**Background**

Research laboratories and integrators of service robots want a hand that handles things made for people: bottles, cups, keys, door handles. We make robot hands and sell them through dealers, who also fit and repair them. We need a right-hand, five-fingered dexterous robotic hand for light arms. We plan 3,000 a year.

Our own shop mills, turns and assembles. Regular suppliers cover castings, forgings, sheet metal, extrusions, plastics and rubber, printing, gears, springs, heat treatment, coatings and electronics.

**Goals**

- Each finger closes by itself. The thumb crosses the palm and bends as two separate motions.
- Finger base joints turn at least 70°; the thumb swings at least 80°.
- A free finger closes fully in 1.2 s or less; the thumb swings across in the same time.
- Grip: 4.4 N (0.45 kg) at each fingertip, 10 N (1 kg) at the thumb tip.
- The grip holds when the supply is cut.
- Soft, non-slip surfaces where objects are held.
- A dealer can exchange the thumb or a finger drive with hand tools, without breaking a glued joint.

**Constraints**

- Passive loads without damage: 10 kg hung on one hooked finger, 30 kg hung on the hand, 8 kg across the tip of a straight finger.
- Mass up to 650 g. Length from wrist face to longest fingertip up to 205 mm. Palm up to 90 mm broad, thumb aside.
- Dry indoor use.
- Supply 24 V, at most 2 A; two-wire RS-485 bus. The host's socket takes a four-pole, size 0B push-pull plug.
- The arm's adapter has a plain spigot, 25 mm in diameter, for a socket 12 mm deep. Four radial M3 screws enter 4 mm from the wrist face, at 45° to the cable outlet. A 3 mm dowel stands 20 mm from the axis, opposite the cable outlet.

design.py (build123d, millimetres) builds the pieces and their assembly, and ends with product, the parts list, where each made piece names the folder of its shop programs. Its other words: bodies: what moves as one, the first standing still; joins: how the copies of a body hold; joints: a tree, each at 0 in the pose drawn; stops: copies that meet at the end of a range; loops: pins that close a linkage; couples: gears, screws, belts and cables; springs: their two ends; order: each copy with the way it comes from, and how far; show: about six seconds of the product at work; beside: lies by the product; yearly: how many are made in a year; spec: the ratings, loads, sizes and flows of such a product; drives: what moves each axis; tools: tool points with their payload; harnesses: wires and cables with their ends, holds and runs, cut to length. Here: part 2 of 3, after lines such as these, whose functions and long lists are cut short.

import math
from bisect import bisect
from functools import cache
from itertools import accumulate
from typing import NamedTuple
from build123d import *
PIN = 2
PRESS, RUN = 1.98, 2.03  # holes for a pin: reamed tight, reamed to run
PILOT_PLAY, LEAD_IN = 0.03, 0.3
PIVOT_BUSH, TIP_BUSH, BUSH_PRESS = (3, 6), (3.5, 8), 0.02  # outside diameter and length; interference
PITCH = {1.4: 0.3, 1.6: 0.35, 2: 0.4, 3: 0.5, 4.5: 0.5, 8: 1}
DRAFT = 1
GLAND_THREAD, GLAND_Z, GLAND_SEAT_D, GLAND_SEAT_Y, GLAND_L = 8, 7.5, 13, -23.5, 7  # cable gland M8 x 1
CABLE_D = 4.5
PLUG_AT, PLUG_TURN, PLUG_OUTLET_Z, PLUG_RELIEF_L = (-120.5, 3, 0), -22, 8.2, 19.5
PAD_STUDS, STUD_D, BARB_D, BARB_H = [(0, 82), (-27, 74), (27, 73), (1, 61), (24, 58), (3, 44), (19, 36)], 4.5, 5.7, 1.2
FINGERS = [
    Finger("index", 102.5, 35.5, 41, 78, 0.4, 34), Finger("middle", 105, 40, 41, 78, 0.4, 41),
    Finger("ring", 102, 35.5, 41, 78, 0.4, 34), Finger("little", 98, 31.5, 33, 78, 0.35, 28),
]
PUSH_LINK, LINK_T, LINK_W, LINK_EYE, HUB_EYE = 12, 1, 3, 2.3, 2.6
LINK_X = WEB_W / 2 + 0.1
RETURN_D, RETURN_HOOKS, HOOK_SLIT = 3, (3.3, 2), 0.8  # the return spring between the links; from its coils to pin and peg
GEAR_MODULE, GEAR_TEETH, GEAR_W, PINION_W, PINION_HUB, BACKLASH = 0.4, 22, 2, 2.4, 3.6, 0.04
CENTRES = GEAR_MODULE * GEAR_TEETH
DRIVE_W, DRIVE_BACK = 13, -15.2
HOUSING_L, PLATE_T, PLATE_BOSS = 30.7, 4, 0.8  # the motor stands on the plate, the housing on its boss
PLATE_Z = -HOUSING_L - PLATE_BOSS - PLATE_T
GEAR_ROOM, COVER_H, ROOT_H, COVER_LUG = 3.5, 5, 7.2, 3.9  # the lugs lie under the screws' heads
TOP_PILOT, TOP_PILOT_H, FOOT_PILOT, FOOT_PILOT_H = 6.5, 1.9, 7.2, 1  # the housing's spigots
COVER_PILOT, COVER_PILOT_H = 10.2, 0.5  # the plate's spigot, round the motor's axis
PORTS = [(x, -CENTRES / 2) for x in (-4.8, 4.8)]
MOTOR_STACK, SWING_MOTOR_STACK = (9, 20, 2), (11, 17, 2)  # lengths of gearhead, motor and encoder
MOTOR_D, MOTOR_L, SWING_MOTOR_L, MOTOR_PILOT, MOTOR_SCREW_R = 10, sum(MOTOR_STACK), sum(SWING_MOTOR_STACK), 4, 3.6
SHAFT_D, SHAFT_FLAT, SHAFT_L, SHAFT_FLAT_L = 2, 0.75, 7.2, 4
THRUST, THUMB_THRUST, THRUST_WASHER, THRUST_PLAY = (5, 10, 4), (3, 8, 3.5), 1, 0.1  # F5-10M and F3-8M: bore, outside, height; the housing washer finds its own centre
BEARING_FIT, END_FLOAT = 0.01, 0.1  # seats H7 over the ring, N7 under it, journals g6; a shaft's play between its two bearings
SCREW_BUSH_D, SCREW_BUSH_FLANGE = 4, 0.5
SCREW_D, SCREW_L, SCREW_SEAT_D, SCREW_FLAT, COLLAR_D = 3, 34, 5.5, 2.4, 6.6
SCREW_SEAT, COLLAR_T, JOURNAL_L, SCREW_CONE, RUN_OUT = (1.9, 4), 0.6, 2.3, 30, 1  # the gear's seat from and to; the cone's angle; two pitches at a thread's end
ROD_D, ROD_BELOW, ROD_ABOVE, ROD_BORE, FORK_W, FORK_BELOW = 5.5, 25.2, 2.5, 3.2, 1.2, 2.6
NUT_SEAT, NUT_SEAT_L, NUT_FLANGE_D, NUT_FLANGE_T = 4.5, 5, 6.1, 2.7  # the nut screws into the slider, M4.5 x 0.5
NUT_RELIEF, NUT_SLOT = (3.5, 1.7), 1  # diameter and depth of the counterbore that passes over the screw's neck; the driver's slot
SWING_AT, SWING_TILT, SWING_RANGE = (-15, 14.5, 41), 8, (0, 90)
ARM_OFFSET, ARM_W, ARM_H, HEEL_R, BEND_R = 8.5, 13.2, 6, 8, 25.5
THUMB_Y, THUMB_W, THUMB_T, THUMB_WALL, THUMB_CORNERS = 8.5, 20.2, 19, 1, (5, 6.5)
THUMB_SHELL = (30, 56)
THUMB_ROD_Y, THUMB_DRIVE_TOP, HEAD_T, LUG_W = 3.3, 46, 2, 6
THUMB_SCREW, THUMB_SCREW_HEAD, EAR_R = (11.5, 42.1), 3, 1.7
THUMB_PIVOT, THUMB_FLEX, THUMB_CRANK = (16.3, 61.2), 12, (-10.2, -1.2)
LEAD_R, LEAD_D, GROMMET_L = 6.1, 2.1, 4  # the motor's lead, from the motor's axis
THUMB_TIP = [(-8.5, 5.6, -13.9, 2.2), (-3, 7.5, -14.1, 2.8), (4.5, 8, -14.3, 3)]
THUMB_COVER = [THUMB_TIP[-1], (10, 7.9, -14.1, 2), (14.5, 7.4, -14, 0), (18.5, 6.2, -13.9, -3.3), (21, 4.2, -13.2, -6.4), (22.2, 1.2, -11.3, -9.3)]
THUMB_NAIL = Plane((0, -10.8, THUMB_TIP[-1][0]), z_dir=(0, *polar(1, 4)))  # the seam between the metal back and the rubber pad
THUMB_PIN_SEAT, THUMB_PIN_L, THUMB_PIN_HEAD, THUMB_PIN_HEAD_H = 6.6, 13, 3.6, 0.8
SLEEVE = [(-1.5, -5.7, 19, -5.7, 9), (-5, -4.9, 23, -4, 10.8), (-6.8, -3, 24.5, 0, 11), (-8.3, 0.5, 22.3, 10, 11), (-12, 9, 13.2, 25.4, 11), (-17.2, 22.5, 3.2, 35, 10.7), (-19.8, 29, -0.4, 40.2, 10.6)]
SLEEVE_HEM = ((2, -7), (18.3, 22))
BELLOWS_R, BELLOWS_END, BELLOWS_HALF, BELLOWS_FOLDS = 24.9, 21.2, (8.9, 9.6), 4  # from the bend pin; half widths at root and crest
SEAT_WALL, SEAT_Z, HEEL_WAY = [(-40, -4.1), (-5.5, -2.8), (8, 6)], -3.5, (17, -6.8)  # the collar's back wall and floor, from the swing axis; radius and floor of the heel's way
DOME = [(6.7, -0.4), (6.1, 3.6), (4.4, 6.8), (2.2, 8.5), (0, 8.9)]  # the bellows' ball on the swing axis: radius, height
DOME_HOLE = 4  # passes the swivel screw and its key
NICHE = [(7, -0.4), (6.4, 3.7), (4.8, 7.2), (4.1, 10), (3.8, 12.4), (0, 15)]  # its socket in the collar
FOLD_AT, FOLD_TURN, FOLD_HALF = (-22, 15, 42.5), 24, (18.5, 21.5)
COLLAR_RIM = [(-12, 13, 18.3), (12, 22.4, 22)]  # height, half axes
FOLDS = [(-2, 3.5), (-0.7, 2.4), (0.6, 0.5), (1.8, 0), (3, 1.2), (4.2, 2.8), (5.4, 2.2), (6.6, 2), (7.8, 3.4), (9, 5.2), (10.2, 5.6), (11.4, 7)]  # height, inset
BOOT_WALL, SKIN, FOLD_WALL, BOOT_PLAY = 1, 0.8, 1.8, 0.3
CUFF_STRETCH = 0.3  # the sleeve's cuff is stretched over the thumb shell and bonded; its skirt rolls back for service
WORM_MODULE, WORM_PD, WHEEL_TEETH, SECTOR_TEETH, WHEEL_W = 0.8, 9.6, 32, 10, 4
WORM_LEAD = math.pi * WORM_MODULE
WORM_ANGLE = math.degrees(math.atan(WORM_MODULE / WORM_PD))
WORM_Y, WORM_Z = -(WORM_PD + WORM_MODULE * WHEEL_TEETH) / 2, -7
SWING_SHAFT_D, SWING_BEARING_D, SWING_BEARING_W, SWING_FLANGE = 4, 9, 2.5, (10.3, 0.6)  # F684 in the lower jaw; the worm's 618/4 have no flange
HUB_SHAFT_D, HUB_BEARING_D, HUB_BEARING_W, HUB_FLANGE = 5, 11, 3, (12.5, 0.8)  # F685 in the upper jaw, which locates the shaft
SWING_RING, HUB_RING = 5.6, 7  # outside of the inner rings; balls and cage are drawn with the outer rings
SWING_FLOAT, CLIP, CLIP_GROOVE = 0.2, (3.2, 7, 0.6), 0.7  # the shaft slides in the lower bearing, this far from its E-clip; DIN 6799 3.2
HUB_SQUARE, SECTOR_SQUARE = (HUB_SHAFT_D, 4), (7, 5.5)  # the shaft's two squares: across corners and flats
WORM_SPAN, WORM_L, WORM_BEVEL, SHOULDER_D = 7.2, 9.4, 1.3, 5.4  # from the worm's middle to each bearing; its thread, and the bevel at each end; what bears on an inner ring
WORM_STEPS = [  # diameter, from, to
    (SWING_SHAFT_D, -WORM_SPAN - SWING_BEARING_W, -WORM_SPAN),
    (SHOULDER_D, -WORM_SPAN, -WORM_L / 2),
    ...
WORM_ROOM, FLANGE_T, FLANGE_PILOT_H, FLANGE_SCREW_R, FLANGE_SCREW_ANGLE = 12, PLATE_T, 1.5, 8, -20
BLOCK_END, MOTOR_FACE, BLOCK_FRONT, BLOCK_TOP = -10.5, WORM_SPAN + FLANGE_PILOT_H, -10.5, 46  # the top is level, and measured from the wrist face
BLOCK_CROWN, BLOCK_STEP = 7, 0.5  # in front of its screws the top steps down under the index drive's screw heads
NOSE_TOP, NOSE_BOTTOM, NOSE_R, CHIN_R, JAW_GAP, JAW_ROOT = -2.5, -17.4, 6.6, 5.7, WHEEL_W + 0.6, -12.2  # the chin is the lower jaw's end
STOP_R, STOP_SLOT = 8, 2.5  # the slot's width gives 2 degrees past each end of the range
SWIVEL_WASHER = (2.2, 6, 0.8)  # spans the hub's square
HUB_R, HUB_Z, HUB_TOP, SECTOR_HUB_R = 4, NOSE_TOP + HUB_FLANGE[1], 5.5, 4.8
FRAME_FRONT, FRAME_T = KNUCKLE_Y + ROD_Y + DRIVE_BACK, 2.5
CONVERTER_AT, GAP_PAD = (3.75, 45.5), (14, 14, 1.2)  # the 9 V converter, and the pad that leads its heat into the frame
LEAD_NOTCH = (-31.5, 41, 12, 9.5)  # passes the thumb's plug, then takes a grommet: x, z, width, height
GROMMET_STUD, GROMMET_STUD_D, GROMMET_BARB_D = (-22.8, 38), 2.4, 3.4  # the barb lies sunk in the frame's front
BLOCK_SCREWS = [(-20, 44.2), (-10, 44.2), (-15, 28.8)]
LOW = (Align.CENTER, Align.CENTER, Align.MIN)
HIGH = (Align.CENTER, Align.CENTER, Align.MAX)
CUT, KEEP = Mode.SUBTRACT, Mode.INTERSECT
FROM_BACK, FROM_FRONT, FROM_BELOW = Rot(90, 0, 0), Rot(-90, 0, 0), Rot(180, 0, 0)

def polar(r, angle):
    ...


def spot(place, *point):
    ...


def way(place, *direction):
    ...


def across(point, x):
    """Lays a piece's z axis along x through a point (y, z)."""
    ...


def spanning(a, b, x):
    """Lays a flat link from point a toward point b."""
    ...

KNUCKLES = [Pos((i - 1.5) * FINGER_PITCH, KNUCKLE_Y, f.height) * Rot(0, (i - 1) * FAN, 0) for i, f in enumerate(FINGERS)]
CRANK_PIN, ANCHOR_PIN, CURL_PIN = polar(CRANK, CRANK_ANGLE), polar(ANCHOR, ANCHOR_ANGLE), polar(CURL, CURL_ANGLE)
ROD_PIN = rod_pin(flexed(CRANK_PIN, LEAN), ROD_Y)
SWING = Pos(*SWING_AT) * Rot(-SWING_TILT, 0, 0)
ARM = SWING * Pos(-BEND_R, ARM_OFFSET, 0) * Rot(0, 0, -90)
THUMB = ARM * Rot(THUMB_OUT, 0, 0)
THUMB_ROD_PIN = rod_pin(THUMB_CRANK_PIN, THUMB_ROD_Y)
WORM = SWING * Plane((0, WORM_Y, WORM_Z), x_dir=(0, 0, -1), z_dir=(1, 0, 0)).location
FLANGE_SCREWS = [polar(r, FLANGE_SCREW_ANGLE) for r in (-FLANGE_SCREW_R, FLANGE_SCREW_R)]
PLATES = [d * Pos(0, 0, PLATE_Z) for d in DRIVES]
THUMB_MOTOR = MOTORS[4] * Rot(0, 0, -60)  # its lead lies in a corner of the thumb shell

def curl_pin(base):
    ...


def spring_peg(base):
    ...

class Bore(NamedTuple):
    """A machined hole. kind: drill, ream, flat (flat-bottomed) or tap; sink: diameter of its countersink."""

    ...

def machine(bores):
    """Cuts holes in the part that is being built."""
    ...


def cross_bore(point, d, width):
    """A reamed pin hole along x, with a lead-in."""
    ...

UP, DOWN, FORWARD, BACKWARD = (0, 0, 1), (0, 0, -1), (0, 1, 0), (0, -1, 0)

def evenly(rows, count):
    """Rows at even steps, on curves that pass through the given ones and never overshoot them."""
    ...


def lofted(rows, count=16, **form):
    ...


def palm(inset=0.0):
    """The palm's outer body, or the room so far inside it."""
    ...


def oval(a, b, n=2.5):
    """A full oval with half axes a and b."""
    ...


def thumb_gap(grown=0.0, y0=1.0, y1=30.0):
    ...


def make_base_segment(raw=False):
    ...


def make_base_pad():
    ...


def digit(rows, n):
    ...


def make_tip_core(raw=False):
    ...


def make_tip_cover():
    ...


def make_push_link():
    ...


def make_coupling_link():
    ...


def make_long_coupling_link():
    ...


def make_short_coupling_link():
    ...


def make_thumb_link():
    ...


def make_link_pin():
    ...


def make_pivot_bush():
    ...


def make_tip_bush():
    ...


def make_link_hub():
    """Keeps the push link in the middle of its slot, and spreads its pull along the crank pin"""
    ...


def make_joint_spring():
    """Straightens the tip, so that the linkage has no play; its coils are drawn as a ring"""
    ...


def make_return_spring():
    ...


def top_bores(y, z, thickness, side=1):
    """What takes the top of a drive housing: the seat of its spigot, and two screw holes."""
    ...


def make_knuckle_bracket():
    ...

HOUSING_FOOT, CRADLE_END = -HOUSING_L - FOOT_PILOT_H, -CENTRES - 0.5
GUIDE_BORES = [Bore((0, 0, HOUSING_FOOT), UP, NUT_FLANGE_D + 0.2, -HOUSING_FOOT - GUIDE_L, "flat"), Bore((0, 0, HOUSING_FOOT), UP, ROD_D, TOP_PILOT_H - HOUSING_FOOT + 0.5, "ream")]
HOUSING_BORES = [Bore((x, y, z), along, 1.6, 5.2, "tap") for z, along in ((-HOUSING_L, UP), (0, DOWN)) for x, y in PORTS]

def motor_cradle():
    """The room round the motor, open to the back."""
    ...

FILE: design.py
def housing_profile():
    """A guide for the slider, and an open cradle for the motor."""
    half = DRIVE_W / 2
    with BuildSketch() as profile:
        with BuildLine():
            guide = CenterArc((0, 0), 3.8, 35, 110)
            FilletPolyline(guide @ 1, (-half, -2.8), (-half, CRADLE_END), (half, CRADLE_END), (half, -2.8), guide @ 0, radius=0.5)
        make_face()
        add(motor_cradle(), mode=CUT)
    return profile.sketch


def make_drive_housing():
    with BuildPart() as housing:
        extrude(housing_profile(), amount=HOUSING_L, dir=DOWN)
        for d, high, z, align in ((TOP_PILOT, TOP_PILOT_H, 0, LOW), (FOOT_PILOT, FOOT_PILOT_H, -HOUSING_L, HIGH)):
            with Locations((0, 0, z)):
                Cylinder((d - PILOT_PLAY) / 2, high, align=align)
        machine(GUIDE_BORES + HOUSING_BORES)
    return housing.part


def gear_case_outline():
    with BuildSketch() as outline:
        with Locations((0, DRIVE_W / 2)):
            Rectangle(DRIVE_W, DRIVE_W / 2 - DRIVE_BACK, align=(Align.CENTER, Align.MAX))
        fillet(outline.vertices().group_by(Axis.Y)[-1], 6.2)
        fillet(outline.vertices().group_by(Axis.Y)[0], 4.5)
    return outline.sketch


MOTOR_SCREWS = [(x, 0) for x in (-MOTOR_SCREW_R, MOTOR_SCREW_R)]
PLATE_SEAT = Bore((0, 0, 0), UP, THRUST[1] + THRUST_PLAY, HOUSING_FOOT - PLATE_Z, "flat", THRUST[1] + 2 * LEAD_IN)
PLATE_PILOT = Bore(PLATE_SEAT.at, UP, FOOT_PILOT, PLATE_T + PLATE_BOSS + 0.3, "flat")
PLATE_THREAD = Bore((0, DRIVE_BACK, PLATE_T / 2), FORWARD, 2, 5.4, "tap")  # runs out in the motor's pilot hole
PLATE_WINDOW = (5.8, 5.4)  # where the motor overhangs the thrust bearing
MOTOR_SCREW_SUNK = PLATE_T - 2.1
CAST_STOCK = 0.25


def motor_bores(y, spigot):
    """The seat of a gearhead's pilot, and the holes of its two sunk screws, from the end of a spigot of that height."""
    screws = [Bore((x, y, -spigot), UP, d, spigot + depth, kind) for d, depth, kind in ((2.2, MOTOR_SCREW_SUNK, "flat"), (1.5, PLATE_T + 0.3, "drill")) for x, _ in MOTOR_SCREWS]
    return [Bore((0, y, -spigot), UP, MOTOR_PILOT + 0.03, spigot + PLATE_T + 0.5, "ream"), *screws]


PLATE_BORES = motor_bores(-CENTRES, COVER_PILOT_H) + [Bore((x, y, 0), UP, 1.7, PLATE_PILOT.depth) for x, y in PORTS]


def make_motor_plate(raw=False):
    top = PLATE_T + PLATE_BOSS
    with BuildPart() as plate:
        extrude(gear_case_outline(), amount=top, taper=DRAFT)
        extrude(Pos(0, 0, PLATE_T) * motor_cradle(), amount=PLATE_T, dir=UP, mode=CUT)
        with BuildSketch():
            with Locations((0, -CENTRES)):
                Circle((COVER_PILOT - PILOT_PLAY) / 2 + CAST_STOCK * raw)
            Rectangle(DRIVE_W, 2 * PLATE_WINDOW[1], mode=CUT)
        extrude(amount=-COVER_PILOT_H)
        with BuildSketch():
            Circle(FOOT_PILOT / 2 - CAST_STOCK)
            RectangleRounded(*PLATE_WINDOW, 1, align=(Align.CENTER, Align.MAX))
        extrude(amount=top, mode=CUT)
        with Locations((0, 0, top)):
            Cone(FOOT_PILOT / 2 - CAST_STOCK, FOOT_PILOT / 2 + LEAD_IN, CAST_STOCK + LEAD_IN, align=HIGH, mode=CUT)
        if not raw:
            machine([PLATE_SEAT, PLATE_PILOT, *PLATE_BORES, PLATE_THREAD])
    return plate.part


GEAR_ROOMS = [Bore((0, y, 0), DOWN, COVER_PILOT, GEAR_ROOM, "flat", sink) for y, sink in ((0, 0), (-CENTRES, COVER_PILOT + LEAD_IN))]
SCREW_STEP = SCREW_BUSH_FLANGE - GEAR_ROOM  # the face under the screw's shoulder, from the plate
COVER_SEAT = Bore((0, 0, -GEAR_ROOM), DOWN, SCREW_BUSH_D - BUSH_PRESS, COVER_H - GEAR_ROOM + 0.5, "ream", SCREW_BUSH_D + LEAD_IN)
ROOT_SEAT = Bore(COVER_SEAT.at, DOWN, THUMB_THRUST[1] + THRUST_PLAY, THUMB_THRUST[2] - SCREW_BUSH_FLANGE, "flat", THUMB_THRUST[1] + 2 * LEAD_IN)
COVER_TOP_BORES = [Bore((x, y, 0), DOWN, 1.7, COVER_LUG + 0.3) for x, y in PORTS]
ROOT_PIN = (THUMB_ROD_Y, -PLATE_Z - THUMB_DRIVE_TOP)
ROOT_BORES = [cross_bore(ROOT_PIN, PIVOT_BUSH[0] - BUSH_PRESS, LUG_W)]


def gear_case(height, raw):
    r, deep = COVER_PILOT / 2 - CAST_STOCK, GEAR_ROOM - CAST_STOCK
    with BuildPart() as case:
        extrude(gear_case_outline(), amount=-height, taper=DRAFT)
        with Locations([room.at for room in GEAR_ROOMS]):
            Cone(r - 0.1, r, deep, align=HIGH, mode=CUT)
        fillet(case.edges().filter_by_position(Axis.Z, -deep - 0.01, 0.01 - deep), 0.5)
        with BuildSketch(Plane.XY.offset(-COVER_LUG)):
            for x, y in PORTS:
                SlotArc(Edge.make_line((x, y), (2 * x, y)), 3.4)
        extrude(amount=height, dir=DOWN, mode=CUT)
        if not raw:
            machine(GEAR_ROOMS + COVER_TOP_BORES)
    return case.part


def make_gear_cover(raw=False):
    with BuildPart() as cover:
        add(gear_case(COVER_H, raw))
        if not raw:
            machine([COVER_SEAT])
    return cover.part


def make_thumb_root(raw=False):
    """The thumb's gear cover, with the seat of its thrust bearing and the lug that it bends on."""
    y, r = ROOT_PIN[0], ROOT_SEAT.d / 2 - CAST_STOCK
    with BuildPart() as lug:
        with BuildSketch(Plane.YZ):
            with BuildLine():
                eye = CenterArc(ROOT_PIN, 2.4, 200, 158)
                Polyline(eye @ 1, (y + 2.5, 0.3 - ROOT_H), (y - 4.2, 0.3 - ROOT_H), eye @ 0)
            make_face()
        extrude(amount=LUG_W, both=True)
        with BuildSketch(Plane.XY.offset(0.3 - ROOT_H)):
            Rectangle(LUG_W + 0.1, 20)
        extrude(amount=-8, taper=DRAFT, mode=KEEP)
    with BuildPart() as root:
        add(gear_case(ROOT_H, raw))
        add(lug.part)
        with Locations((0, 0, CAST_STOCK - GEAR_ROOM)):
            Cone(r - CAST_STOCK, r, ROOT_SEAT.depth, align=HIGH, mode=CUT)
        fillet(root.edges(Select.LAST).sort_by(Axis.Z)[0], 0.5)
        if not raw:
            machine([ROOT_SEAT, *ROOT_BORES])
    return root.part


SCREW_BUSH = (THUMB_THRUST[0] + RUN - PIN, SCREW_BUSH_D, COVER_H + SCREW_STEP)  # bore, outside, length
PLATE_BUSH = (THRUST[0] + RUN - PIN, PLATE_SEAT.d + BUSH_PRESS, THRUST[2])


def thrust_bush(bore, d, length, flange=0.0):
    """Guides a lead screw; its face, at z = 0, takes a knock on the back of the finger."""
    with BuildPart() as plain_bearing:
        Cylinder(d / 2, length, align=HIGH)
        chamfer(plain_bearing.edges().sort_by(Axis.Z)[0], 0.2)
        if flange:
            Cylinder(flange / 2, SCREW_BUSH_FLANGE, align=HIGH)
        Hole(bore / 2)
    return plain_bearing.part


def make_screw_bush():
    """Its flange also keeps the gear on its seat."""
    return thrust_bush(*SCREW_BUSH, COLLAR_D)


def make_plate_bush():
    return thrust_bush(*PLATE_BUSH)


def gear_outline(module, teeth):
    """Involute teeth, 20 degrees, one of them on +x."""
    pitch = module * teeth / 2
    base, root, tip = pitch * math.cos(math.radians(20)), pitch - 1.25 * module, pitch + module

    def half_angle(r):
        roll = [math.acos(base / max(v, base)) for v in (pitch, r)]
        return 90 / teeth + math.degrees(math.tan(roll[0]) - roll[0] - math.tan(roll[1]) + roll[1] - BACKLASH / 2 / pitch)

    with BuildSketch() as outline:
        with BuildLine():
            for k in range(teeth):
                a = 360 * k / teeth
                for s in (-1, 1):
                    ThreePointArc(*[polar(r, a + s * half_angle(r)) for r in (base, pitch, tip)])
                    Line(*[polar(r, a + s * half_angle(r)) for r in (root, base)])
                Line(polar(tip, a - half_angle(tip)), polar(tip, a + half_angle(tip)))
                Line(polar(root, a + half_angle(root)), polar(root, a + 360 / teeth - half_angle(root)))
        make_face()
    return outline.sketch


def flatted(d, flat):
    """A round with one flat, toward +y."""
    with BuildSketch() as outline:
        Circle(d / 2)
        with Locations((0, flat + d / 2)):
            Rectangle(d, d, mode=CUT)
    return outline.sketch


PINION_BORE, GEAR_BORE = (SHAFT_D + 0.03, SHAFT_FLAT + 0.02), (SCREW_SEAT_D - 0.02, SCREW_FLAT)


def make_motor_pinion():
    """Its hub stops on the end of the shaft's flat."""
    with BuildPart() as pinion:
        extrude(gear_outline(GEAR_MODULE, GEAR_TEETH), amount=PINION_W, dir=UP)
        Cylinder(PINION_HUB / 2, SHAFT_FLAT_L, align=LOW)
        extrude(flatted(*PINION_BORE), amount=SHAFT_FLAT_L, mode=CUT)
    return pinion.part


def make_screw_gear():
    with BuildPart() as gear:
        extrude(gear_outline(GEAR_MODULE, GEAR_TEETH), amount=GEAR_W, dir=UP)
        extrude(flatted(*GEAR_BORE), amount=GEAR_W, mode=CUT)
    return gear.part


COLLAR_TOP, SCREW_BLANK = SCREW_SEAT[1] + COLLAR_T, SCREW_D - 0.65 * PITCH[SCREW_D]
SCREW_STEPS = [  # diameter, from, to
    (THUMB_THRUST[0] - BEARING_FIT, 0, SCREW_SEAT[0]),
    (SCREW_SEAT_D, *SCREW_SEAT),
    (COLLAR_D, SCREW_SEAT[1], COLLAR_TOP),
    (THRUST[0] - BEARING_FIT, COLLAR_TOP, COLLAR_TOP + JOURNAL_L),
]
SCREW_NECK = round(COLLAR_TOP + JOURNAL_L + (THRUST[0] - SCREW_BLANK) / 2 / math.tan(math.radians(SCREW_CONE)), 1)
SCREW_THREAD_FROM = SCREW_NECK + RUN_OUT


def make_lead_screw():
    """The gear is pressed over a chamfer, up to the collar; the rolled thread runs out on a neck."""
    shank = [(SCREW_BLANK, SCREW_NECK, SCREW_THREAD_FROM), (SCREW_D, SCREW_THREAD_FROM, SCREW_L)]
    with BuildPart() as screw:
        with BuildSketch(Plane.XZ):
            Polygon((0, 0), *[(d / 2, z) for d, *ends in SCREW_STEPS + shank for z in ends], (0, SCREW_L), align=None)
        revolve()
        rims = [level.sort_by(SortBy.RADIUS)[-1] for level in screw.edges().filter_by(GeomType.CIRCLE).group_by(Axis.Z)]
        chamfer([rims[k] for k in (0, 1, -1)], 0.2)
        with Locations((0, SCREW_FLAT + 1, SCREW_SEAT[1])):
            Box(COLLAR_D, 2, SCREW_SEAT[1], align=HIGH, mode=CUT)
    return screw.part


ROD_ROOM = [Bore((0, 0, -ROD_BELOW), UP, ROD_BORE, ROD_BELOW - FORK_BELOW), Bore((0, 0, -ROD_BELOW), UP, NUT_SEAT + 0.1, RUN_OUT + PITCH[NUT_SEAT])]
ROD_THREAD = Bore((0, 0, -ROD_BELOW), UP, NUT_SEAT, NUT_SEAT_L + 1.5 * PITCH[NUT_SEAT], "tap")
ROD_BORES = [Bore((ROD_D / 2, 0, 0), (-1, 0, 0), PRESS, ROD_D + 1, "ream")]
ROD_PLAY = 0.04
NUT_THREAD = Bore((0, 0, NUT_SEAT_L), DOWN, SCREW_D, NUT_SEAT_L + NUT_FLANGE_T, "tap")
NUT_COUNTERBORE = Bore((0, 0, -NUT_FLANGE_T), UP, *NUT_RELIEF)


def make_slider():
    """A hollow rod that clears the screw."""
    with BuildPart() as rod:
        with Locations((0, 0, ROD_ABOVE)):
            Cylinder((ROD_D - ROD_PLAY) / 2, ROD_ABOVE + ROD_BELOW, align=HIGH)
        chamfer(rod.edges().sort_by(Axis.Z)[-1], LEAD_IN)
        with Locations((0, 0, -FORK_BELOW)):
            Box(FORK_W, 2 * ROD_D, 10, align=LOW, mode=CUT)
        machine([*ROD_ROOM, ROD_THREAD, *ROD_BORES])
    return rod.part


def make_slider_nut():
    with BuildPart() as nut:
        Cylinder(NUT_SEAT / 2, NUT_SEAT_L, align=LOW)
        chamfer(nut.edges().sort_by(Axis.Z)[-1], LEAD_IN)
        Cylinder(NUT_FLANGE_D / 2, NUT_FLANGE_T, align=HIGH)
        machine([NUT_THREAD, NUT_COUNTERBORE])
        with Locations(NUT_COUNTERBORE.at):
            Box(2 * NUT_FLANGE_D, NUT_SLOT, NUT_SLOT, align=LOW, mode=CUT)
    return nut.part


# ---- Thumb


def thumb_section(inset):
    with BuildSketch() as outline:
        with Locations((0, THUMB_Y)):
            Rectangle(THUMB_T - 2 * inset, THUMB_W - 2 * inset)
        fillet(outline.vertices().group_by(Axis.Y)[0], THUMB_CORNERS[0] - inset)
        fillet(outline.vertices().group_by(Axis.Y)[-1], THUMB_CORNERS[1] - inset)
    return outline.sketch


THUMB_SHELL_BORES = [Bore((s * THUMB_T / 2, *THUMB_SCREW), (-s, 0, 0), 1.8, 2, sink=THUMB_SCREW_HEAD + 0.2) for s in (-1, 1)]
THUMB_SHELL_BORES.append(Bore((-THUMB_T / 2, *THUMB_ROD_PIN), (1, 0, 0), 2.2, 2))  # lets the cross pin in


def make_thumb_shell():
    with BuildPart() as shell:
        with BuildSketch(Plane.XY.offset(THUMB_SHELL[0])):
            add(thumb_section(0))
            add(thumb_section(THUMB_WALL), mode=CUT)
        extrude(amount=THUMB_SHELL[1] - THUMB_SHELL[0])
        machine(THUMB_SHELL_BORES)
    return shell.part


LEAD_AT = spot(THUMB.inverse() * THUMB_MOTOR, 0, -LEAD_R, 0)[:2]


def make_lead_grommet():
    """Fills a corner of the thumb shell, and clamps the motor's lead against the motor"""
    y = THUMB_ROD_Y + CENTRES
    with BuildPart() as grommet:
        with BuildSketch():
            add(thumb_section(THUMB_WALL))
            Polygon((0, y + 0.7), (THUMB_T, y + 0.7), (4, y + 10), align=None, mode=KEEP)
            with Locations((0, y)):
                Circle(MOTOR_D / 2, mode=CUT)
            SlotArc(Edge.make_line((0, y), LEAD_AT), LEAD_D, mode=CUT)
        extrude(amount=GROMMET_L, dir=UP)
    return grommet.part


FRAME_GROMMET = Pos(LEAD_NOTCH[0] + LEAD_NOTCH[2] / 2, FRAME_FRONT, LEAD_NOTCH[1]) * FROM_BACK


def make_frame_grommet():
    """Fills the frame's notch from the back, and clamps the thumb's lead against its edge; a barbed stud on its tab holds it"""
    stud, barb = Pos(spot(FRAME_GROMMET.inverse(), GROMMET_STUD[0], FRAME_FRONT, GROMMET_STUD[1])), 0.15
    with BuildPart() as grommet:
        with BuildSketch():
            RectangleRounded(LEAD_D + 1.3, LEAD_NOTCH[3], 1.5, align=(Align.MAX, Align.CENTER))
            SlotCenterToCenter(LEAD_D, LEAD_D, mode=CUT)
        extrude(amount=FRAME_T)
        with BuildSketch(Plane.XY.offset(FRAME_T)):
            SlotArc(Edge.make_line((-1, stud.position.Y), stud.position), GROMMET_BARB_D + 0.2)
        extrude(amount=BOOT_WALL, dir=UP)
        with Locations(stud * Pos(0, 0, barb)):
            Cone(GROMMET_STUD_D / 2 - 0.2, GROMMET_BARB_D / 2, BARB_H, align=LOW)
        with Locations(stud * Pos(0, 0, FRAME_T)):
            Cylinder(GROMMET_STUD_D / 2, FRAME_T - BARB_H - barb, align=HIGH)
    return grommet.part


HEAD_INSET = THUMB_WALL + 0.1
HEAD_TOP = THUMB_DRIVE_TOP + HEAD_T
HEAD_TOP_BORES = top_bores(THUMB_ROD_Y, THUMB_DRIVE_TOP, HEAD_T, -1)
HEAD_BORES = [cross_bore(THUMB_PIVOT, PIVOT_BUSH[0] - BUSH_PRESS, LUG_W)] + [Bore((s * (THUMB_T / 2 - HEAD_INSET), *THUMB_SCREW), (-s, 0, 0), 1.6, 2.6, "tap") for s in (-1, 1)]
EAR_GAP = DRIVE_W + 0.3  # two ears beside the drive housing take the shell's screws


def head_profile():
    back, front = (THUMB_Y + s * (THUMB_W / 2 - HEAD_INSET) for s in (-1, 1))
    with BuildSketch() as profile:
        with BuildLine():
            eye = CenterArc(THUMB_PIVOT, 2.6, -25, 175)
            FilletPolyline(eye @ 1, (11, 57), (10, HEAD_TOP), (back, HEAD_TOP), radius=1)
            Polyline((back, HEAD_TOP), (back, THUMB_DRIVE_TOP), (front, THUMB_DRIVE_TOP), (front, 57.6), eye @ 0)
        make_face()
        SlotArc(Edge.make_line(THUMB_SCREW, (THUMB_SCREW[0], THUMB_DRIVE_TOP + 1)), 2 * EAR_R)
    return profile.sketch


def head_plan():
    """Fills the thumb shell, but for the ways of the two long links."""
    with BuildSketch() as plan:
        add(thumb_section(HEAD_INSET))
        with Locations([(s * (DRIVE_W / 2 + 3), 0) for s in (-1, 1)]):
            RectangleRounded(6, 19.6, 1.3, mode=CUT)
    return plan.sketch


def make_thumb_head():
    with BuildPart() as head:
        extrude(Plane.YZ * head_profile(), amount=THUMB_T / 2, both=True)
        extrude(Pos(0, 0, HEAD_TOP) * head_plan(), amount=10, dir=DOWN, mode=KEEP)
        extrude(Plane.YZ * head_profile(), amount=LUG_W / 2, both=True)
        with Locations((0, THUMB_SCREW[0], THUMB_DRIVE_TOP)):
            Box(EAR_GAP, 10, 10, align=HIGH, mode=CUT)
        machine(HEAD_TOP_BORES + HEAD_BORES)
    return head.part


THUMB_TIP_BORES = [b for p in ((0, 0), THUMB_CRANK) for b in (Bore((9, *p), (-1, 0, 0), THUMB_PIN_HEAD + 0.2, 9 - THUMB_PIN_SEAT, "flat"), Bore((THUMB_PIN_SEAT, *p), (-1, 0, 0), PRESS, 15.5, "ream"))]


@cache
def make_thumb_tip_core(raw=False):
    top = THUMB_TIP[-1][0]
    with BuildPart() as core:
        add(digit(THUMB_TIP, 3.5))
        with BuildSketch(Plane.YZ):
            with BuildLine():
                eye = CenterArc((0, 0), 3.3, 280, 60)
                Polyline(eye @ 1, (5, 4), (5, 6), (-16, 6), (-16, -7.8), (-10, -7), (-7.5, -4.4), eye @ 0)
            make_face()
        extrude(amount=10, both=True, mode=KEEP)
        with BuildSketch(Plane.XY.offset(3)):
            with Locations((0, THUMB_CRANK[0] - HUB_EYE - 0.1)):
                Rectangle(LUG_W + 0.25, 20, align=(Align.CENTER, Align.MIN))
        extrude(amount=-12, taper=-DRAFT, mode=CUT)
        with BuildSketch(Plane.XY.offset(top)):
            with Locations((0, -7)):
                RectangleRounded(4, 12, 1.5)
        with BuildSketch(Plane.XY.offset(top + 13)):
            with Locations((0, -9.8)):
                RectangleRounded(3, 6.6, 1.2)
        loft(ruled=True)
        add(thumb_tip_skin().split(THUMB_NAIL, Keep.BOTTOM))
        if not raw:
            machine(THUMB_TIP_BORES)
    return core.part


def thumb_tip_skin():
    rows = [(z, -w, w, y0, y1, n, n, (y0 + y1) / 2) for (z, w, y0, y1), n in zip(THUMB_COVER, (3.5, 3, 2.6, 2.3, 2.1, 2))]
    return lofted(rows, 18)


def make_thumb_tip_cover():
    with BuildPart() as cover:
        add(thumb_tip_skin().split(THUMB_NAIL))
        add(make_thumb_tip_core(True), mode=CUT)
    return cover.part


def make_thumb_pin():
    with BuildPart() as pin:
        Cylinder(THUMB_PIN_HEAD / 2, THUMB_PIN_HEAD_H, align=LOW)
        Cylinder(PIN / 2, THUMB_PIN_L, align=HIGH)
        chamfer([pin.edges().sort_by(Axis.Z)[k] for k in (0, -1)], 0.2)
    return pin.part


@cache
def sleeve(inset):
    """The boot's sleeve; its sections turn from level at the heel to square with the thumb."""
    sections, rows = [], evenly(SLEEVE, 14)
    for k, (y0, z0, y1, z1, half) in enumerate(rows):
        span = Vector(0, y1 - y0, z1 - z0)
        plane = Plane((0, (y0 + y1) / 2, (z0 + z1) / 2), x_dir=(1, 0, 0), z_dir=Vector(1, 0, 0).cross(span))
        sections.append(ARM * (plane.offset(inset * (1 - k / 15)) * oval(half - inset, span.length / 2 - inset, min(5, 4 + (len(rows) - 1 - k) / 4))))
    return Solid.make_loft(sections)


FOLD_PLANE = Plane(FOLD_AT, x_dir=(*polar(-1, FOLD_TURN), 0), z_dir=(*polar(1, 90 + FOLD_TURN), 0))


@cache
def folds(inset):
    """The collar's folds under the thumb's heel, or the room so far inside them."""
    with BuildPart() as body:
        add(Solid.make_loft([FOLD_PLANE.offset(h) * oval(*(half - less - inset for half in FOLD_HALF)) for h, less in FOLDS]))
        if inset:
            split(bisect_by=FOLD_PLANE.offset(FOLDS[-1][0] - BOOT_WALL), keep=Keep.BOTTOM)
        add(thumb_gap(1.8 - 0.8 * inset, 8).split(FOLD_PLANE.offset(1.5), Keep.BOTTOM))
        split(bisect_by=Plane(SWING).offset(SEAT_Z - 0.6 * inset), keep=Keep.BOTTOM)
    return body.part


@cache
def sleeve_room():
    with BuildPart() as room:
        add(sleeve(BOOT_WALL))
        split(bisect_by=Plane(THUMB).offset(THUMB_SHELL[0]), keep=Keep.BOTTOM)
        extrude(THUMB * Pos(0, 0, THUMB_SHELL[0] - 0.3) * thumb_section(CUFF_STRETCH), amount=40)
    return room.part


def make_thumb_sleeve():
    with BuildPart() as boot:
        add(THUMB.inverse() * sleeve(0))
        add(THUMB.inverse() * sleeve_room(), mode=CUT)
        split(bisect_by=Plane(THUMB.inverse() * ARM * spanning(*SLEEVE_HEM, 0) * FROM_FRONT))
    return boot.part


def swivel_neck():
    """The swivel's hub, and the web that joins it to the arm."""
    with BuildSketch() as plan:
        with BuildLine():
            hub = CenterArc((0, 0), HUB_R, 215, 195)
            Polyline(hub @ 1, (2.2 - HEEL_R, 7), (2.2 - HEEL_R, 2.6), hub @ 0)
        make_face()
    return plan.sketch


def arch(r, half, corner):
    """A rounded disc on the bend pin."""
    with BuildPart() as disc:
        Cylinder(r, 2 * half, rotation=(0, 90, 0))
        fillet(disc.edges().filter_by(GeomType.CIRCLE), corner)
    return disc.part


def fold_outline(start):
    """A level section of the bellows, from y = start to its end wall."""
    (root, crest), pitch = BELLOWS_HALF, (BELLOWS_END - 1.5 - start) / BELLOWS_FOLDS
    with BuildSketch() as outline:
        with BuildLine():
            for y in (start + k * pitch for k in range(BELLOWS_FOLDS)):
                ThreePointArc((root, y), (crest, y + pitch / 2), (root, y + pitch))
            corner = RadiusArc((root, BELLOWS_END - 1.5), (root - 2.2, BELLOWS_END), -2.5)
            Line(corner @ 1, (0, BELLOWS_END))
            Line((0, start), (root, start))
            mirror(about=Plane.YZ)
        make_face()
    return outline.sketch


ON_HUB = ARM.inverse() * SWING


def dome(profile, floor, grown=0.0):
    with BuildPart() as body:
        with BuildSketch(Plane.YZ):
            with BuildLine():
                side = Spline([(r + grown * bool(r), z + grown * max(z, 0) / profile[-1][1]) for r, z in profile], tangents=((0, 1), (-1, 0)))
                Polyline(side @ 1, (0, floor), ((side @ 0).X, floor), side @ 0)
            make_face()
        revolve()
    return body.part


@cache
def bellows_room():
    """Clears the thumb's root and links, and fits the swivel's neck."""
    half = BELLOWS_HALF[0] - 0.6
    with BuildPart() as room:
        with BuildSketch(Pos(0, BELLOWS_END - SKIN, 0)):
            RectangleRounded(2 * half, 30, 1.7, align=(Align.CENTER, Align.MAX))
        extrude(amount=BELLOWS_R, both=True)
        add(arch(BELLOWS_R - SKIN, half + 0.5, 5), mode=KEEP)
        with BuildSketch(Pos(0, THUMB_ROD_Y + CENTRES + MOTOR_D / 2 + BOOT_PLAY, 0)):
            RectangleRounded(2 * half, 30, 5, align=(Align.CENTER, Align.MAX))
        extrude(amount=BELLOWS_R + 1, both=True)
        extrude(ON_HUB * swivel_neck(), amount=HUB_TOP, both=True)
        with Locations(ON_HUB * Pos(0, 0, HUB_TOP)):
            Cylinder(SWIVEL_WASHER[1] / 2 + 0.1, SWIVEL_WASHER[2] + 0.1, align=LOW)
            Cylinder(DOME_HOLE / 2, 4, align=LOW)
        with Locations(ON_HUB * Pos(0, 0, HUB_Z + BOOT_PLAY)):
            Cylinder(NOSE_R + BOOT_PLAY, ARM_H, align=HIGH)
    return room.part


def make_thumb_bellows():
    """Its folds fan out from the web of the thumb; its ball is bonded on the swivel's hub, keeps the washer, and is open on top for the screw and at the back for the lead."""
    with BuildPart() as ball:
        with BuildSketch():
            add(swivel_neck())
            offset(amount=SKIN)
        extrude(amount=HUB_TOP + SKIN)
        fillet(ball.edges().group_by(Axis.Z)[-1], 0.7)
        add(dome(DOME, NOSE_TOP + BOOT_PLAY))
        split(bisect_by=Plane((0, 1.3, 0), z_dir=(-0.2, 1, 0.25)))
    with BuildPart() as bellows:
        loft([Pos(0, 0, z) * fold_outline(start) for z, start in ((-ARM_H / 2, 3.2), (BELLOWS_R, 12))], ruled=True)
        add(arch(BELLOWS_R, BELLOWS_HALF[1] + 0.1, 6), mode=KEEP)
        split(bisect_by=Plane((0, BELLOWS_END, -1), z_dir=(0, -1, 1)))
        add(ON_HUB * ball.part)
        add(bellows_room(), mode=CUT)
        with BuildSketch(Plane(ON_HUB * Pos(0, 2.5, 0) * FROM_BACK)):
            with Locations((-4.1, 2)):
                RectangleRounded(6.2, 15.6, 1.5)
        extrude(amount=6, mode=CUT)
    return bellows.part

def thumb_seat(grown=0.0):
    """The room that the swinging thumb takes in the collar."""
    with BuildPart() as seat:
        with BuildSketch(Pos(0, -grown, SEAT_Z - grown)) as plan:
            Polygon(*SEAT_WALL, (SEAT_WALL[-1][0], 40), (SEAT_WALL[0][0], 40), align=None)
            fillet(plan.vertices().sort_by_distance((*SEAT_WALL[1], 0))[0], 6)
        extrude(amount=40)
        add(dome(NICHE, SEAT_Z - grown, grown))
        with BuildSketch(Pos(0, 0, SEAT_Z - grown) * Rot(0, 0, -SWING_RANGE[1] - 2)):
            add(swivel_neck())
            offset(amount=SKIN + 0.1 + grown)
        extrude(amount=HUB_TOP + BOOT_WALL - SEAT_Z + 2 * grown)
    return SWING * seat.part


def heel_way(grown=0.0):
    r, z = HEEL_WAY
    return Pos(0, 0, z - grown) * ring(2 * (r - grown), 80, SEAT_Z - z + 1)


@cache
def collar_rooms():
    """What the core forms: the palm, less the lining of the thumb's seat, and a hollow that rises straight from the opening."""
    with BuildPart() as hollow:
        add(folds(FOLD_WALL))
        add(thumb_gap(-0.6), mode=KEEP)
        add(SWING * heel_way(BOOT_WALL), mode=CUT)
    with BuildPart() as lining:
        add(thumb_seat(BOOT_WALL))
        add(thumb_gap(-0.1), mode=KEEP)
        with Locations(SWING * Pos(0, -1, HUB_Z + BOOT_WALL)):
            Box(18, 12, 6, align=(Align.CENTER, Align.MAX, Align.MAX), mode=CUT)
        with BuildSketch(Plane(SWING * FROM_BACK).offset(0.5)):
            with Locations((-6.2, 2)):
                RectangleRounded(7, 9, 2)  # passes the thumb's plug
        extrude(amount=10, mode=CUT)
    return [palm() - lining.part, hollow.part]


def make_thumb_collar():
    with BuildPart() as collar:
        loft([FOLD_PLANE * Pos(-1.6, 0, h) * Face(oval(*half)) for h, *half in COLLAR_RIM], ruled=True)
        add(palm(-BOOT_WALL), mode=KEEP)
        add(folds(0))
        for room in (*collar_rooms(), thumb_seat(), SWING * heel_way().split(Plane.ZX.offset(-3))):
            add(room, mode=CUT)
        with Locations(SWING * Pos(0, 0, SEAT_Z)):
            Cylinder(NOSE_R + BOOT_PLAY, 3, mode=CUT)
    return collar.part


# ---- Thumb swing drive

SWIVEL_BORES = [Bore((-r, ARM_OFFSET + ARM_W / 2, 0), BACKWARD, d, ARM_W + 1, "ream", d + 0.4) for r, d in ((BEND_R, PRESS), (HEEL_R, RUN))]
SWIVEL_BORE, SECTOR_BORE = [size + PILOT_PLAY for size in HUB_SQUARE], [size - BUSH_PRESS for size in SECTOR_SQUARE]  # a push fit, and a press fit
SWIVEL_PILOT = Bore((0, 0, HUB_Z), UP, HUB_SQUARE[1] - 0.1, HUB_TOP - HUB_Z + 0.3, sink=HUB_SQUARE[1] + 2 * LEAD_IN)
SECTOR_PILOT = Bore((0, 0, 0), UP, SECTOR_SQUARE[1] - 0.1, WHEEL_W + 0.3, sink=SECTOR_SQUARE[1] + 2 * LEAD_IN)


def squared(d, flats):
    """A round with four flats."""
    with BuildSketch() as outline:
        Circle(d / 2)
        Rectangle(flats, flats, mode=KEEP)
    return outline.sketch


def make_thumb_swivel(raw=False):
    """The arm runs level to its hub, over the housing's upper jaw."""
    with BuildPart() as swivel:
        with BuildSketch():
            with Locations((2.6 - HEEL_R, ARM_OFFSET)):
                RectangleRounded(BEND_R, ARM_W, 1.5, align=(Align.MAX, Align.CENTER))
            with Locations((-BEND_R - 2, ARM_OFFSET)):
                RectangleRounded(13, LUG_W + 0.3, 1, mode=CUT)
            with Locations((1.5 - (BEND_R + HEEL_R) / 2, ARM_OFFSET)):
                RectangleRounded(6.5, LUG_W + 0.2, 1.5, mode=CUT)
        extrude(amount=ARM_H / 2, both=True)
        with BuildSketch(Plane.XZ):
            SlotArc(Edge.make_line((-BEND_R, 0), (10, 0)), ARM_H)
        extrude(amount=20, both=True, mode=KEEP)
        for high in (HUB_TOP, -ARM_H / 2):
            extrude(swivel_neck(), amount=high, taper=DRAFT)
        with Locations((0, 0, HUB_Z + BOOT_PLAY)):
            Cone(NOSE_R + 0.5, NOSE_R + 0.3, ARM_H / 2, align=HIGH, mode=CUT)
            Cylinder(HUB_RING / 2 - 0.1, BOOT_PLAY, align=HIGH)
        if not raw:
            extrude(squared(*SWIVEL_BORE), amount=ARM_H, both=True, mode=CUT)
            machine([*SWIVEL_BORES, SWIVEL_PILOT])
    return swivel.part


WHEEL_Z = WORM_Z - WHEEL_W / 2
CLIP_Z = NOSE_BOTTOM - SWING_FLANGE[1] - SWING_FLOAT
SWING_STEPS = [  # diameter, from, to
    (SWING_SHAFT_D - BEARING_FIT, CLIP_Z - CLIP_GROOVE - 1, CLIP_Z + SWING_BEARING_W + 1),
    (SECTOR_SQUARE[0], CLIP_Z + SWING_BEARING_W + 1, HUB_Z - HUB_BEARING_W),
    (HUB_SHAFT_D, HUB_Z - HUB_BEARING_W, HUB_TOP - 0.7),
]
SWING_SQUARES = [(HUB_SQUARE, HUB_Z - 0.2), (SECTOR_SQUARE, WHEEL_Z)]  # each with the end of its flats
SWING_SHAFT_THREAD = Bore((0, 0, SWING_STEPS[-1][2]), DOWN, 2, 5.4, "tap")


def make_swing_shaft():
    """The swivel screw clamps only the swivel and the upper inner ring, on the end of the sector's square."""
    with BuildPart() as shaft:
        for d, low, high in SWING_STEPS:
            with Locations((0, 0, low)):
                Cylinder(d / 2, high - low, align=LOW)
        chamfer([shaft.edges().sort_by(Axis.Z)[k] for k in (0, -1)], LEAD_IN)
        add(Pos(0, 0, CLIP_Z - CLIP_GROOVE) * ring(*CLIP[:2], CLIP_GROOVE), mode=CUT)
        for (d, flats), z in SWING_SQUARES:
            with BuildSketch(Plane.XY.offset(z)):
                Circle(d)
                Rectangle(flats, flats, mode=CUT)
            extrude(amount=HUB_TOP - z, mode=CUT)
        machine([SWING_SHAFT_THREAD])
    return shaft.part


TOOTH = 360 / WHEEL_TEETH
SECTOR_MIDDLE = -TOOTH * (SECTOR_TEETH - 1) / 2
STOP_ANGLE = SECTOR_MIDDLE - SWING_RANGE[1] / 2


def sector_outline():
    """A fan from the hub to the tip circle; its sides end in tooth gaps, and one is set back from the palm cover."""
    half = TOOTH * SECTOR_TEETH / 2
    with BuildSketch() as outline:
        with BuildLine():
            rim = CenterArc((0, 0), WORM_MODULE * (WHEEL_TEETH / 2 + 1), SECTOR_MIDDLE - half, 2 * half)
            hub = CenterArc((0, 0), SECTOR_HUB_R, SECTOR_MIDDLE + 78, 152)
            Line(rim @ 1, hub @ 0)
            Line(hub @ 1, rim @ 0)
        make_face()
        fillet(outline.vertices().sort_by_distance(hub @ 0)[0], 3.5)
    return outline.sketch


def stop_path():
    return Edge.make_three_point_arc(*[polar(STOP_R, STOP_ANGLE + k * SWING_RANGE[1] / 2) for k in range(3)])


def make_worm_sector():
    """Hobbed without a throat, which the hardened worm beds in when the drive is run in"""
    twist = math.degrees(WHEEL_W * math.tan(math.radians(WORM_ANGLE)) / (WORM_MODULE * WHEEL_TEETH / 2))
    teeth = Rot(0, 0, -twist / 2) * gear_outline(WORM_MODULE, WHEEL_TEETH).face()
    with BuildPart() as sector:
        add(Solid.extrude_linear_with_rotation(teeth, (0, 0, 0), (0, 0, WHEEL_W), twist))
        with BuildSketch():
            add(sector_outline())
            Polygon((0, 0), *[polar(20, SECTOR_MIDDLE + k * TOOTH * SECTOR_TEETH / 2) for k in (-1, 0, 1)], align=None)
        extrude(amount=2 * WHEEL_W, both=True, mode=KEEP)
        with BuildSketch():
            add(squared(*SECTOR_BORE))
            SlotArc(stop_path(), STOP_SLOT)
        extrude(amount=2 * WHEEL_W, both=True, mode=CUT)
        machine([SECTOR_PILOT])
    return sector.part


WORM_ROOT = WORM_PD / 2 - 1.25 * WORM_MODULE
WORM_GROOVE = WORM_LEAD / 2 + 0.02 - 2.5 * WORM_MODULE * math.tan(math.radians(20))  # at the root
WORM_SOCKET = (MOTOR_FACE + FLANGE_T - SHAFT_L - 0.1, 3)  # floor and depth of the flatted socket in which the motor's shaft floats
WORM_BORES = [Bore((0, 0, WORM_STEPS[-1][2]), DOWN, d, WORM_STEPS[-1][2] - z) for d, z in ((SHAFT_D + 0.3, sum(WORM_SOCKET)), (2 * SHAFT_FLAT, WORM_SOCKET[0] - 1.5))]


def worm_outline():
    """Diameter and z of each corner of the blank."""
    corners = [(d, z) for d, *ends in WORM_STEPS for z in ends]
    (tip, low, high), foot = WORM_STEPS[2], 2 * WORM_ROOT - 0.2
    return [*corners[:4], (foot, low), (tip, low + WORM_BEVEL), (tip, high - WORM_BEVEL), (foot, high), *corners[6:]]


def make_worm():
    deep = 2.5 * WORM_MODULE
    flank = deep * math.tan(math.radians(20))
    with BuildPart() as groove:
        with BuildSketch(Plane.XZ):
            Polygon((WORM_ROOT, -WORM_GROOVE / 2), (WORM_ROOT + deep, -WORM_GROOVE / 2 - flank), (WORM_ROOT + deep, WORM_GROOVE / 2 + flank), (WORM_ROOT, WORM_GROOVE / 2), align=None)
        sweep(path=Edge.make_helix(WORM_LEAD, WORM_LEAD, WORM_PD / 2), is_frenet=True)
    with BuildPart() as worm:
        with BuildSketch(Plane.YZ):
            Polygon((0, WORM_STEPS[0][1]), *[(d / 2, z) for d, z in worm_outline()], (0, WORM_STEPS[-1][2]), align=None)
        revolve()
        chamfer([worm.edges().sort_by(Axis.Z)[k] for k in (0, -1)], LEAD_IN)
        for k in range(-3, 3):
            add(Pos(0, 0, k * WORM_LEAD) * groove.part, mode=CUT)
        machine(WORM_BORES)
        extrude(Pos(0, 0, WORM_SOCKET[0]) * flatted(*PINION_BORE), amount=WORM_SOCKET[1], mode=CUT)
    return worm.part


def in_swing(point):
    return spot(SWING.inverse(), *point)


BLOCK_SEATS = [Bore((0, 0, z), along, d - BEARING_FIT, abs(z - WORM_Z), "ream", d + 0.4) for z, along, d in ((NOSE_TOP, DOWN, HUB_BEARING_D), (NOSE_BOTTOM, UP, SWING_BEARING_D))]
STOP_BORE = Bore((*polar(STOP_R, STOP_ANGLE), NOSE_TOP), DOWN, PRESS, NOSE_TOP - NOSE_BOTTOM + 0.5, "ream", PIN + 0.4)
RING_ROOM = 6.6  # clears the inner ring of a 618/4
BLOCK_WORM_BORES = [
    Bore((MOTOR_FACE, WORM_Y, WORM_Z), (-1, 0, 0), RING_ROOM, MOTOR_FACE - BLOCK_END + 0.3),
    Bore((MOTOR_FACE, WORM_Y, WORM_Z), (-1, 0, 0), WORM_ROOM, MOTOR_FACE + WORM_SPAN, "flat", WORM_ROOM + 2 * LEAD_IN),
    Bore((-WORM_SPAN, WORM_Y, WORM_Z), (-1, 0, 0), SWING_BEARING_D + BEARING_FIT, SWING_BEARING_W, "flat", SWING_BEARING_D + 2 * LEAD_IN),
]
BLOCK_FLANGE_BORES = [Bore((MOTOR_FACE, WORM_Y + y, WORM_Z - x), (-1, 0, 0), 2, 4.7, "tap") for x, y in FLANGE_SCREWS]
BLOCK_BORES = [Bore(in_swing((x, FRAME_FRONT, z)), way(SWING.inverse(), *FORWARD), 2, 4.7, "tap") for x, z in BLOCK_SCREWS]


def block_profile(stock=0.0):
    """A block round the worm, and two jaws that carry a bearing each, above and below the sector; stock: on their outer faces."""
    (c, s), top, sole = polar(1, SWING_TILT), NOSE_TOP + stock, NOSE_BOTTOM - stock
    heel = ((FRAME_FRONT - SWING_AT[1] - sole * s) / c, sole)
    brow = (BLOCK_FRONT, (BLOCK_TOP - BLOCK_STEP - SWING_AT[2] + BLOCK_FRONT * s) / c)
    crown = [in_swing((0, FRAME_FRONT + y, BLOCK_TOP - drop))[1:] for y, drop in ((BLOCK_CROWN + 1, BLOCK_STEP), (BLOCK_CROWN, 0), (0, 0))]
    with BuildSketch() as profile:
        Polygon(heel, (NOSE_R + 0.2, sole), (NOSE_R + 0.2, top), (BLOCK_FRONT, top), brow, *crown, align=None)
        with Locations((JAW_ROOT, WORM_Z)):
            RectangleRounded(30, JAW_GAP, 0.5, align=(Align.MIN, Align.CENTER), mode=CUT)
    return profile.sketch


def block_plan(r):
    """The block, and a jaw whose end has the radius r."""
    with BuildSketch() as plan:
        with Locations((0, BLOCK_FRONT)):
            Rectangle(-2 * BLOCK_END, 25, align=(Align.CENTER, Align.MAX))
        SlotArc(Edge.make_line((0, 0), (0, -20)), 2 * r)
        fillet([v for v in plan.vertices() if abs(v.Y - BLOCK_FRONT) < 0.01 and abs(v.X) < r + 1], 3.2)
    return plan.sketch


def make_swing_housing():
    with BuildPart() as block:
        extrude(Plane.YZ.offset(BLOCK_END) * block_profile(), amount=MOTOR_FACE - BLOCK_END, dir=(1, 0, 0))
        extrude(block_plan(NOSE_R), amount=20, both=True, mode=KEEP)
        extrude(Pos(0, 0, WORM_Z) * (block_plan(NOSE_R + 0.5) - block_plan(CHIN_R)), amount=20, dir=DOWN, mode=CUT)
        machine([*BLOCK_SEATS, STOP_BORE, *BLOCK_WORM_BORES, *BLOCK_FLANGE_BORES, *BLOCK_BORES])
    return block.part


FLANGE_SEAT = Bore((0, 0, -FLANGE_PILOT_H), UP, SWING_BEARING_D + BEARING_FIT, SWING_BEARING_W, "flat", SWING_BEARING_D + 2 * LEAD_IN)
FLANGE_RECESS = Bore(FLANGE_SEAT.at, UP, RING_ROOM, SWING_BEARING_W + 0.3, "flat")
FLANGE_MOTOR_BORES = motor_bores(0, FLANGE_PILOT_H)
FLANGE_BORES = [Bore((x, y, FLANGE_T), DOWN, 2.2, FLANGE_T + 0.3, sink=4.5) for x, y in FLANGE_SCREWS]


def flange_outline():
    with BuildSketch() as outline:
        Circle(WORM_ROOM / 2 + 0.6)
        SlotCenterToCenter(2 * FLANGE_SCREW_R, 5.8, FLANGE_SCREW_ANGLE)
        fillet([v for v in outline.vertices() if math.hypot(v.X, v.Y) < FLANGE_SCREW_R], 1.5)
    return outline.sketch


def make_motor_flange():
    """Carries the motor and the worm's near bearing; its spigot centres both in the housing."""
    with BuildPart() as flange:
        extrude(flange_outline(), amount=FLANGE_T)
        Cylinder((WORM_ROOM - PILOT_PLAY) / 2, FLANGE_PILOT_H, align=HIGH)
        chamfer(flange.edges().sort_by(Axis.Z)[0], LEAD_IN)
        machine([FLANGE_SEAT, FLANGE_RECESS, *FLANGE_MOTOR_BORES, *FLANGE_BORES])
    return flange.part


# ---- Bought parts


def gearmotor(stack, tab):
    """Gearhead, coreless motor and built-in encoder; the lead leaves a tab at the encoder's end"""
    *seams, length = accumulate(stack)
    with BuildPart() as motor:
        Cylinder(MOTOR_D / 2, length, align=LOW)
        for z in seams:
            with BuildSketch(Plane.XY.offset(z)):
                Circle(MOTOR_D / 2)
                Circle(MOTOR_D / 2 - 0.2, mode=CUT)
            extrude(amount=-0.3, mode=CUT)
        Cylinder(MOTOR_PILOT / 2, 1, align=HIGH)
        with Locations((0, -MOTOR_D / 2, length - 2.5)):
            Box(tab[0], 2 * tab[1], 2.4)
        Cylinder(SHAFT_D / 2 + 0.02, 10, mode=CUT)
        with PolarLocations(MOTOR_SCREW_R, 6):
            Cylinder(0.7, 2.6, align=LOW, mode=CUT)
    return motor.part


def make_motor_shaft():
    with BuildPart() as shaft:
        extrude(flatted(SHAFT_D, SHAFT_FLAT), amount=-SHAFT_L)
        with Locations((0, 0, 4.98)):
            Cylinder(SHAFT_D / 2, 4.98 + SHAFT_L - SHAFT_FLAT_L, align=HIGH)
    return shaft.part


def ring(bore, outside, width, flange=None):
    with BuildPart() as part:
        Cylinder(outside / 2, width, align=LOW)
        if flange:
            Cylinder(flange[0] / 2, flange[1], align=LOW)
        Hole(bore / 2)
    return part.part


def thrust_rings(bore, outside, height):
    """Shaft washer and housing washer; balls and cage are drawn with the first"""
    return ring(bore, outside - 0.2, height - THRUST_WASHER), ring(bore + 0.2, outside, THRUST_WASHER)


def make_swing_clip():
    with BuildPart() as clip:
        add(ring(*CLIP))
        with BuildSketch():
            Polygon((0, -1.35), (1.3, -1.35), (4, -1.6), (4, 1.6), (1.3, 1.35), (0, 1.35), align=None)
        extrude(amount=CLIP[2], mode=CUT)
    return clip.part


def dowel(length):
    with BuildPart() as pin:
        Cylinder(PIN / 2, length, align=LOW)
        chamfer(pin.edges().filter_by(GeomType.CIRCLE), 0.2)
    return pin.part


def cap_screw(d, length, head, key):
    with BuildPart() as screw:
        Cylinder(head / 2, d, align=LOW)
        Cylinder(d / 2, length, align=HIGH)
        with BuildSketch(Plane.XY.offset(d)):
            RegularPolygon(key / 2, 6, major_radius=False)
        extrude(amount=-0.55 * d, mode=CUT)
    return screw.part


def pan_screw(d, length, head, high, slots=2):
    with BuildPart() as screw:
        Cylinder(head / 2, high, align=LOW)
        fillet(screw.edges().sort_by(Axis.Z)[-1], 0.45 * high)
        for k in range(slots):
            with Locations((0, 0, high)):
                Box(head / slots, d / 4, high, rotation=(0, 0, 90 * k), mode=CUT)
        Cylinder(d / 2, length, align=HIGH)
    return screw.part


def sunk_screw(d, length, head, key, rim=0.0):
    with BuildPart() as screw:
        Cylinder(d / 2, length, align=HIGH)
        Cone(d / 2, head / 2 + rim, (head - d) / 2 + rim, align=HIGH)
        if rim:
            Cylinder(head / 2, length, align=HIGH, mode=KEEP)
        with BuildSketch():
            RegularPolygon(key / 2, 6, major_radius=False)
        extrude(amount=-0.45 * d, mode=CUT)
    return screw.part


def make_gap_pad():
    """The board squeezes it by a sixth."""
    with BuildPart() as pad:
        Box(*GAP_PAD, align=LOW)
    return pad.part


def make_cable_gland():
    with BuildPart() as gland:
        with BuildSketch():
            RegularPolygon(5.5, 6, major_radius=False)
        extrude(amount=2.5)
        Cylinder(4.9, GLAND_L, align=LOW)
        fillet(gland.edges().sort_by(Axis.Z)[-1], 1.8)
        Cylinder(GLAND_THREAD / 2, 4.5, align=HIGH)
        Hole(CABLE_D / 2)
    return gland.part


def make_plug():
    """Push-pull elbow plug, size 0B."""
    with BuildPart() as plug:
        Box(9, 9, 12.5, align=LOW)
        chamfer(plug.edges(), 0.8)
        for d, z0, z1 in ((8.6, 12, 13.5), (9.5, 13.5, 19), (8, 19, 23), (7, 23, 33)):
            with Locations((0, 0, z0)):
                Cylinder(d / 2, z1 - z0, align=LOW)
        for z in (14.6, 16.2, 17.8):
            with Locations((0, 0, z)):
                Torus(4.8, 0.3, mode=CUT)
        with Locations((0, 0, 33)):
            Cylinder(2.8, 5, align=HIGH, mode=CUT)
            with PolarLocations(1.4, 4, 45), Locations((0, 0, -1)):
                Cylinder(0.35, 4, align=HIGH)
        with Locations(across((0, PLUG_OUTLET_Z), 0)):
            Cylinder(4.2, 6, align=LOW)
    return plug.part


def make_bend_relief():
    with BuildPart() as relief:
        with BuildSketch(Plane.XY.offset(PLUG_OUTLET_Z)):
            Polygon((6, 0), (PLUG_RELIEF_L, 0), (PLUG_RELIEF_L, 2.8), (17, 3.1), (16.5, 2.7), (16, 3.3), (11, 4.6), (6, 4.6), align=None)
        revolve(axis=Axis((0, 0, PLUG_OUTLET_Z), (1, 0, 0)))
    return relief.part


# ---- Assembly

MESH = 180 / GEAR_TEETH
RODS = [k * Pos(0, *ROD_PIN) for k in KNUCKLES] + [THUMB * Pos(0, *THUMB_ROD_PIN)]
# A finger's load pulls its screw, so the thrust bearing lies in the plate and the bush in the cover; the thumb's load pushes, so there they change sides
SCREWS = [p * Pos(0, 0, SCREW_STEP + END_FLOAT / 2 - SCREW_SEAT[0]) for p in PLATES]
THRUST_BEARINGS = [p * Pos(0, 0, PLATE_SEAT.depth) * FROM_BELOW for p in PLATES[:4]]
THUMB_BEARING = PLATES[4] * Pos(0, 0, SCREW_STEP - THUMB_THRUST[2])
HUB_BEARING, SWING_BEARING = SWING * Pos(0, 0, HUB_Z) * FROM_BELOW, SWING * Pos(0, 0, CLIP_Z + SWING_FLOAT)
WORM_BEARINGS, WORM_PHASE = [WORM * Pos(0, 0, z) for z in (WORM_STEPS[0][1], WORM_SPAN)], Rot(0, 0, 90)
RETURNS = [k * spanning(ANCHOR_PIN, spring_peg(f.base), 0) * across((0, 0), RETURN_HOOKS[0]) for k, f in zip(KNUCKLES, FINGERS)]
GLAND = Pos(0, GLAND_SEAT_Y, GLAND_Z) * Rot(90, 0, 0)
PLUG = Pos(*PLUG_AT) * Rot(0, 0, PLUG_TURN)


def link_pair(i):
    return [KNUCKLES[i] * spanning(ANCHOR_PIN, curl_pin(FINGERS[i].base), x) for x in (-LINK_X - LINK_T, LINK_X)]


if __name__ == "__main__":
    base, tip_core_part, tip_cover_part, base_pad = make_base_segment(), make_tip_core(), make_tip_cover(), make_base_pad()
    coupling_link, long_link, short_link, thumb_link, push_link = make_coupling_link(), make_long_coupling_link(), make_short_coupling_link(), make_thumb_link(), make_push_link()
    spring, pull_spring, bracket, thumb_pin, link_pin = make_joint_spring(), make_return_spring(), make_knuckle_bracket(), make_thumb_pin(), make_link_pin()
    pivot_bush, tip_bush, link_hub, screw_bush, nut = make_pivot_bush(), make_tip_bush(), make_link_hub(), make_screw_bush(), make_slider_nut()
    housing, plate, gear_cover, slider, lead_screw = make_drive_housing(), make_motor_plate(), make_gear_cover(), make_slider(), make_lead_screw()
    pinion, screw_gear, finger_motor, motor_shaft = make_motor_pinion(), make_screw_gear(), gearmotor(MOTOR_STACK, (5, 0.6)), make_motor_shaft()
    (shaft_washer, housing_washer), (thumb_shaft_washer, thumb_housing_washer) = thrust_rings(*THRUST), thrust_rings(*THUMB_THRUST)
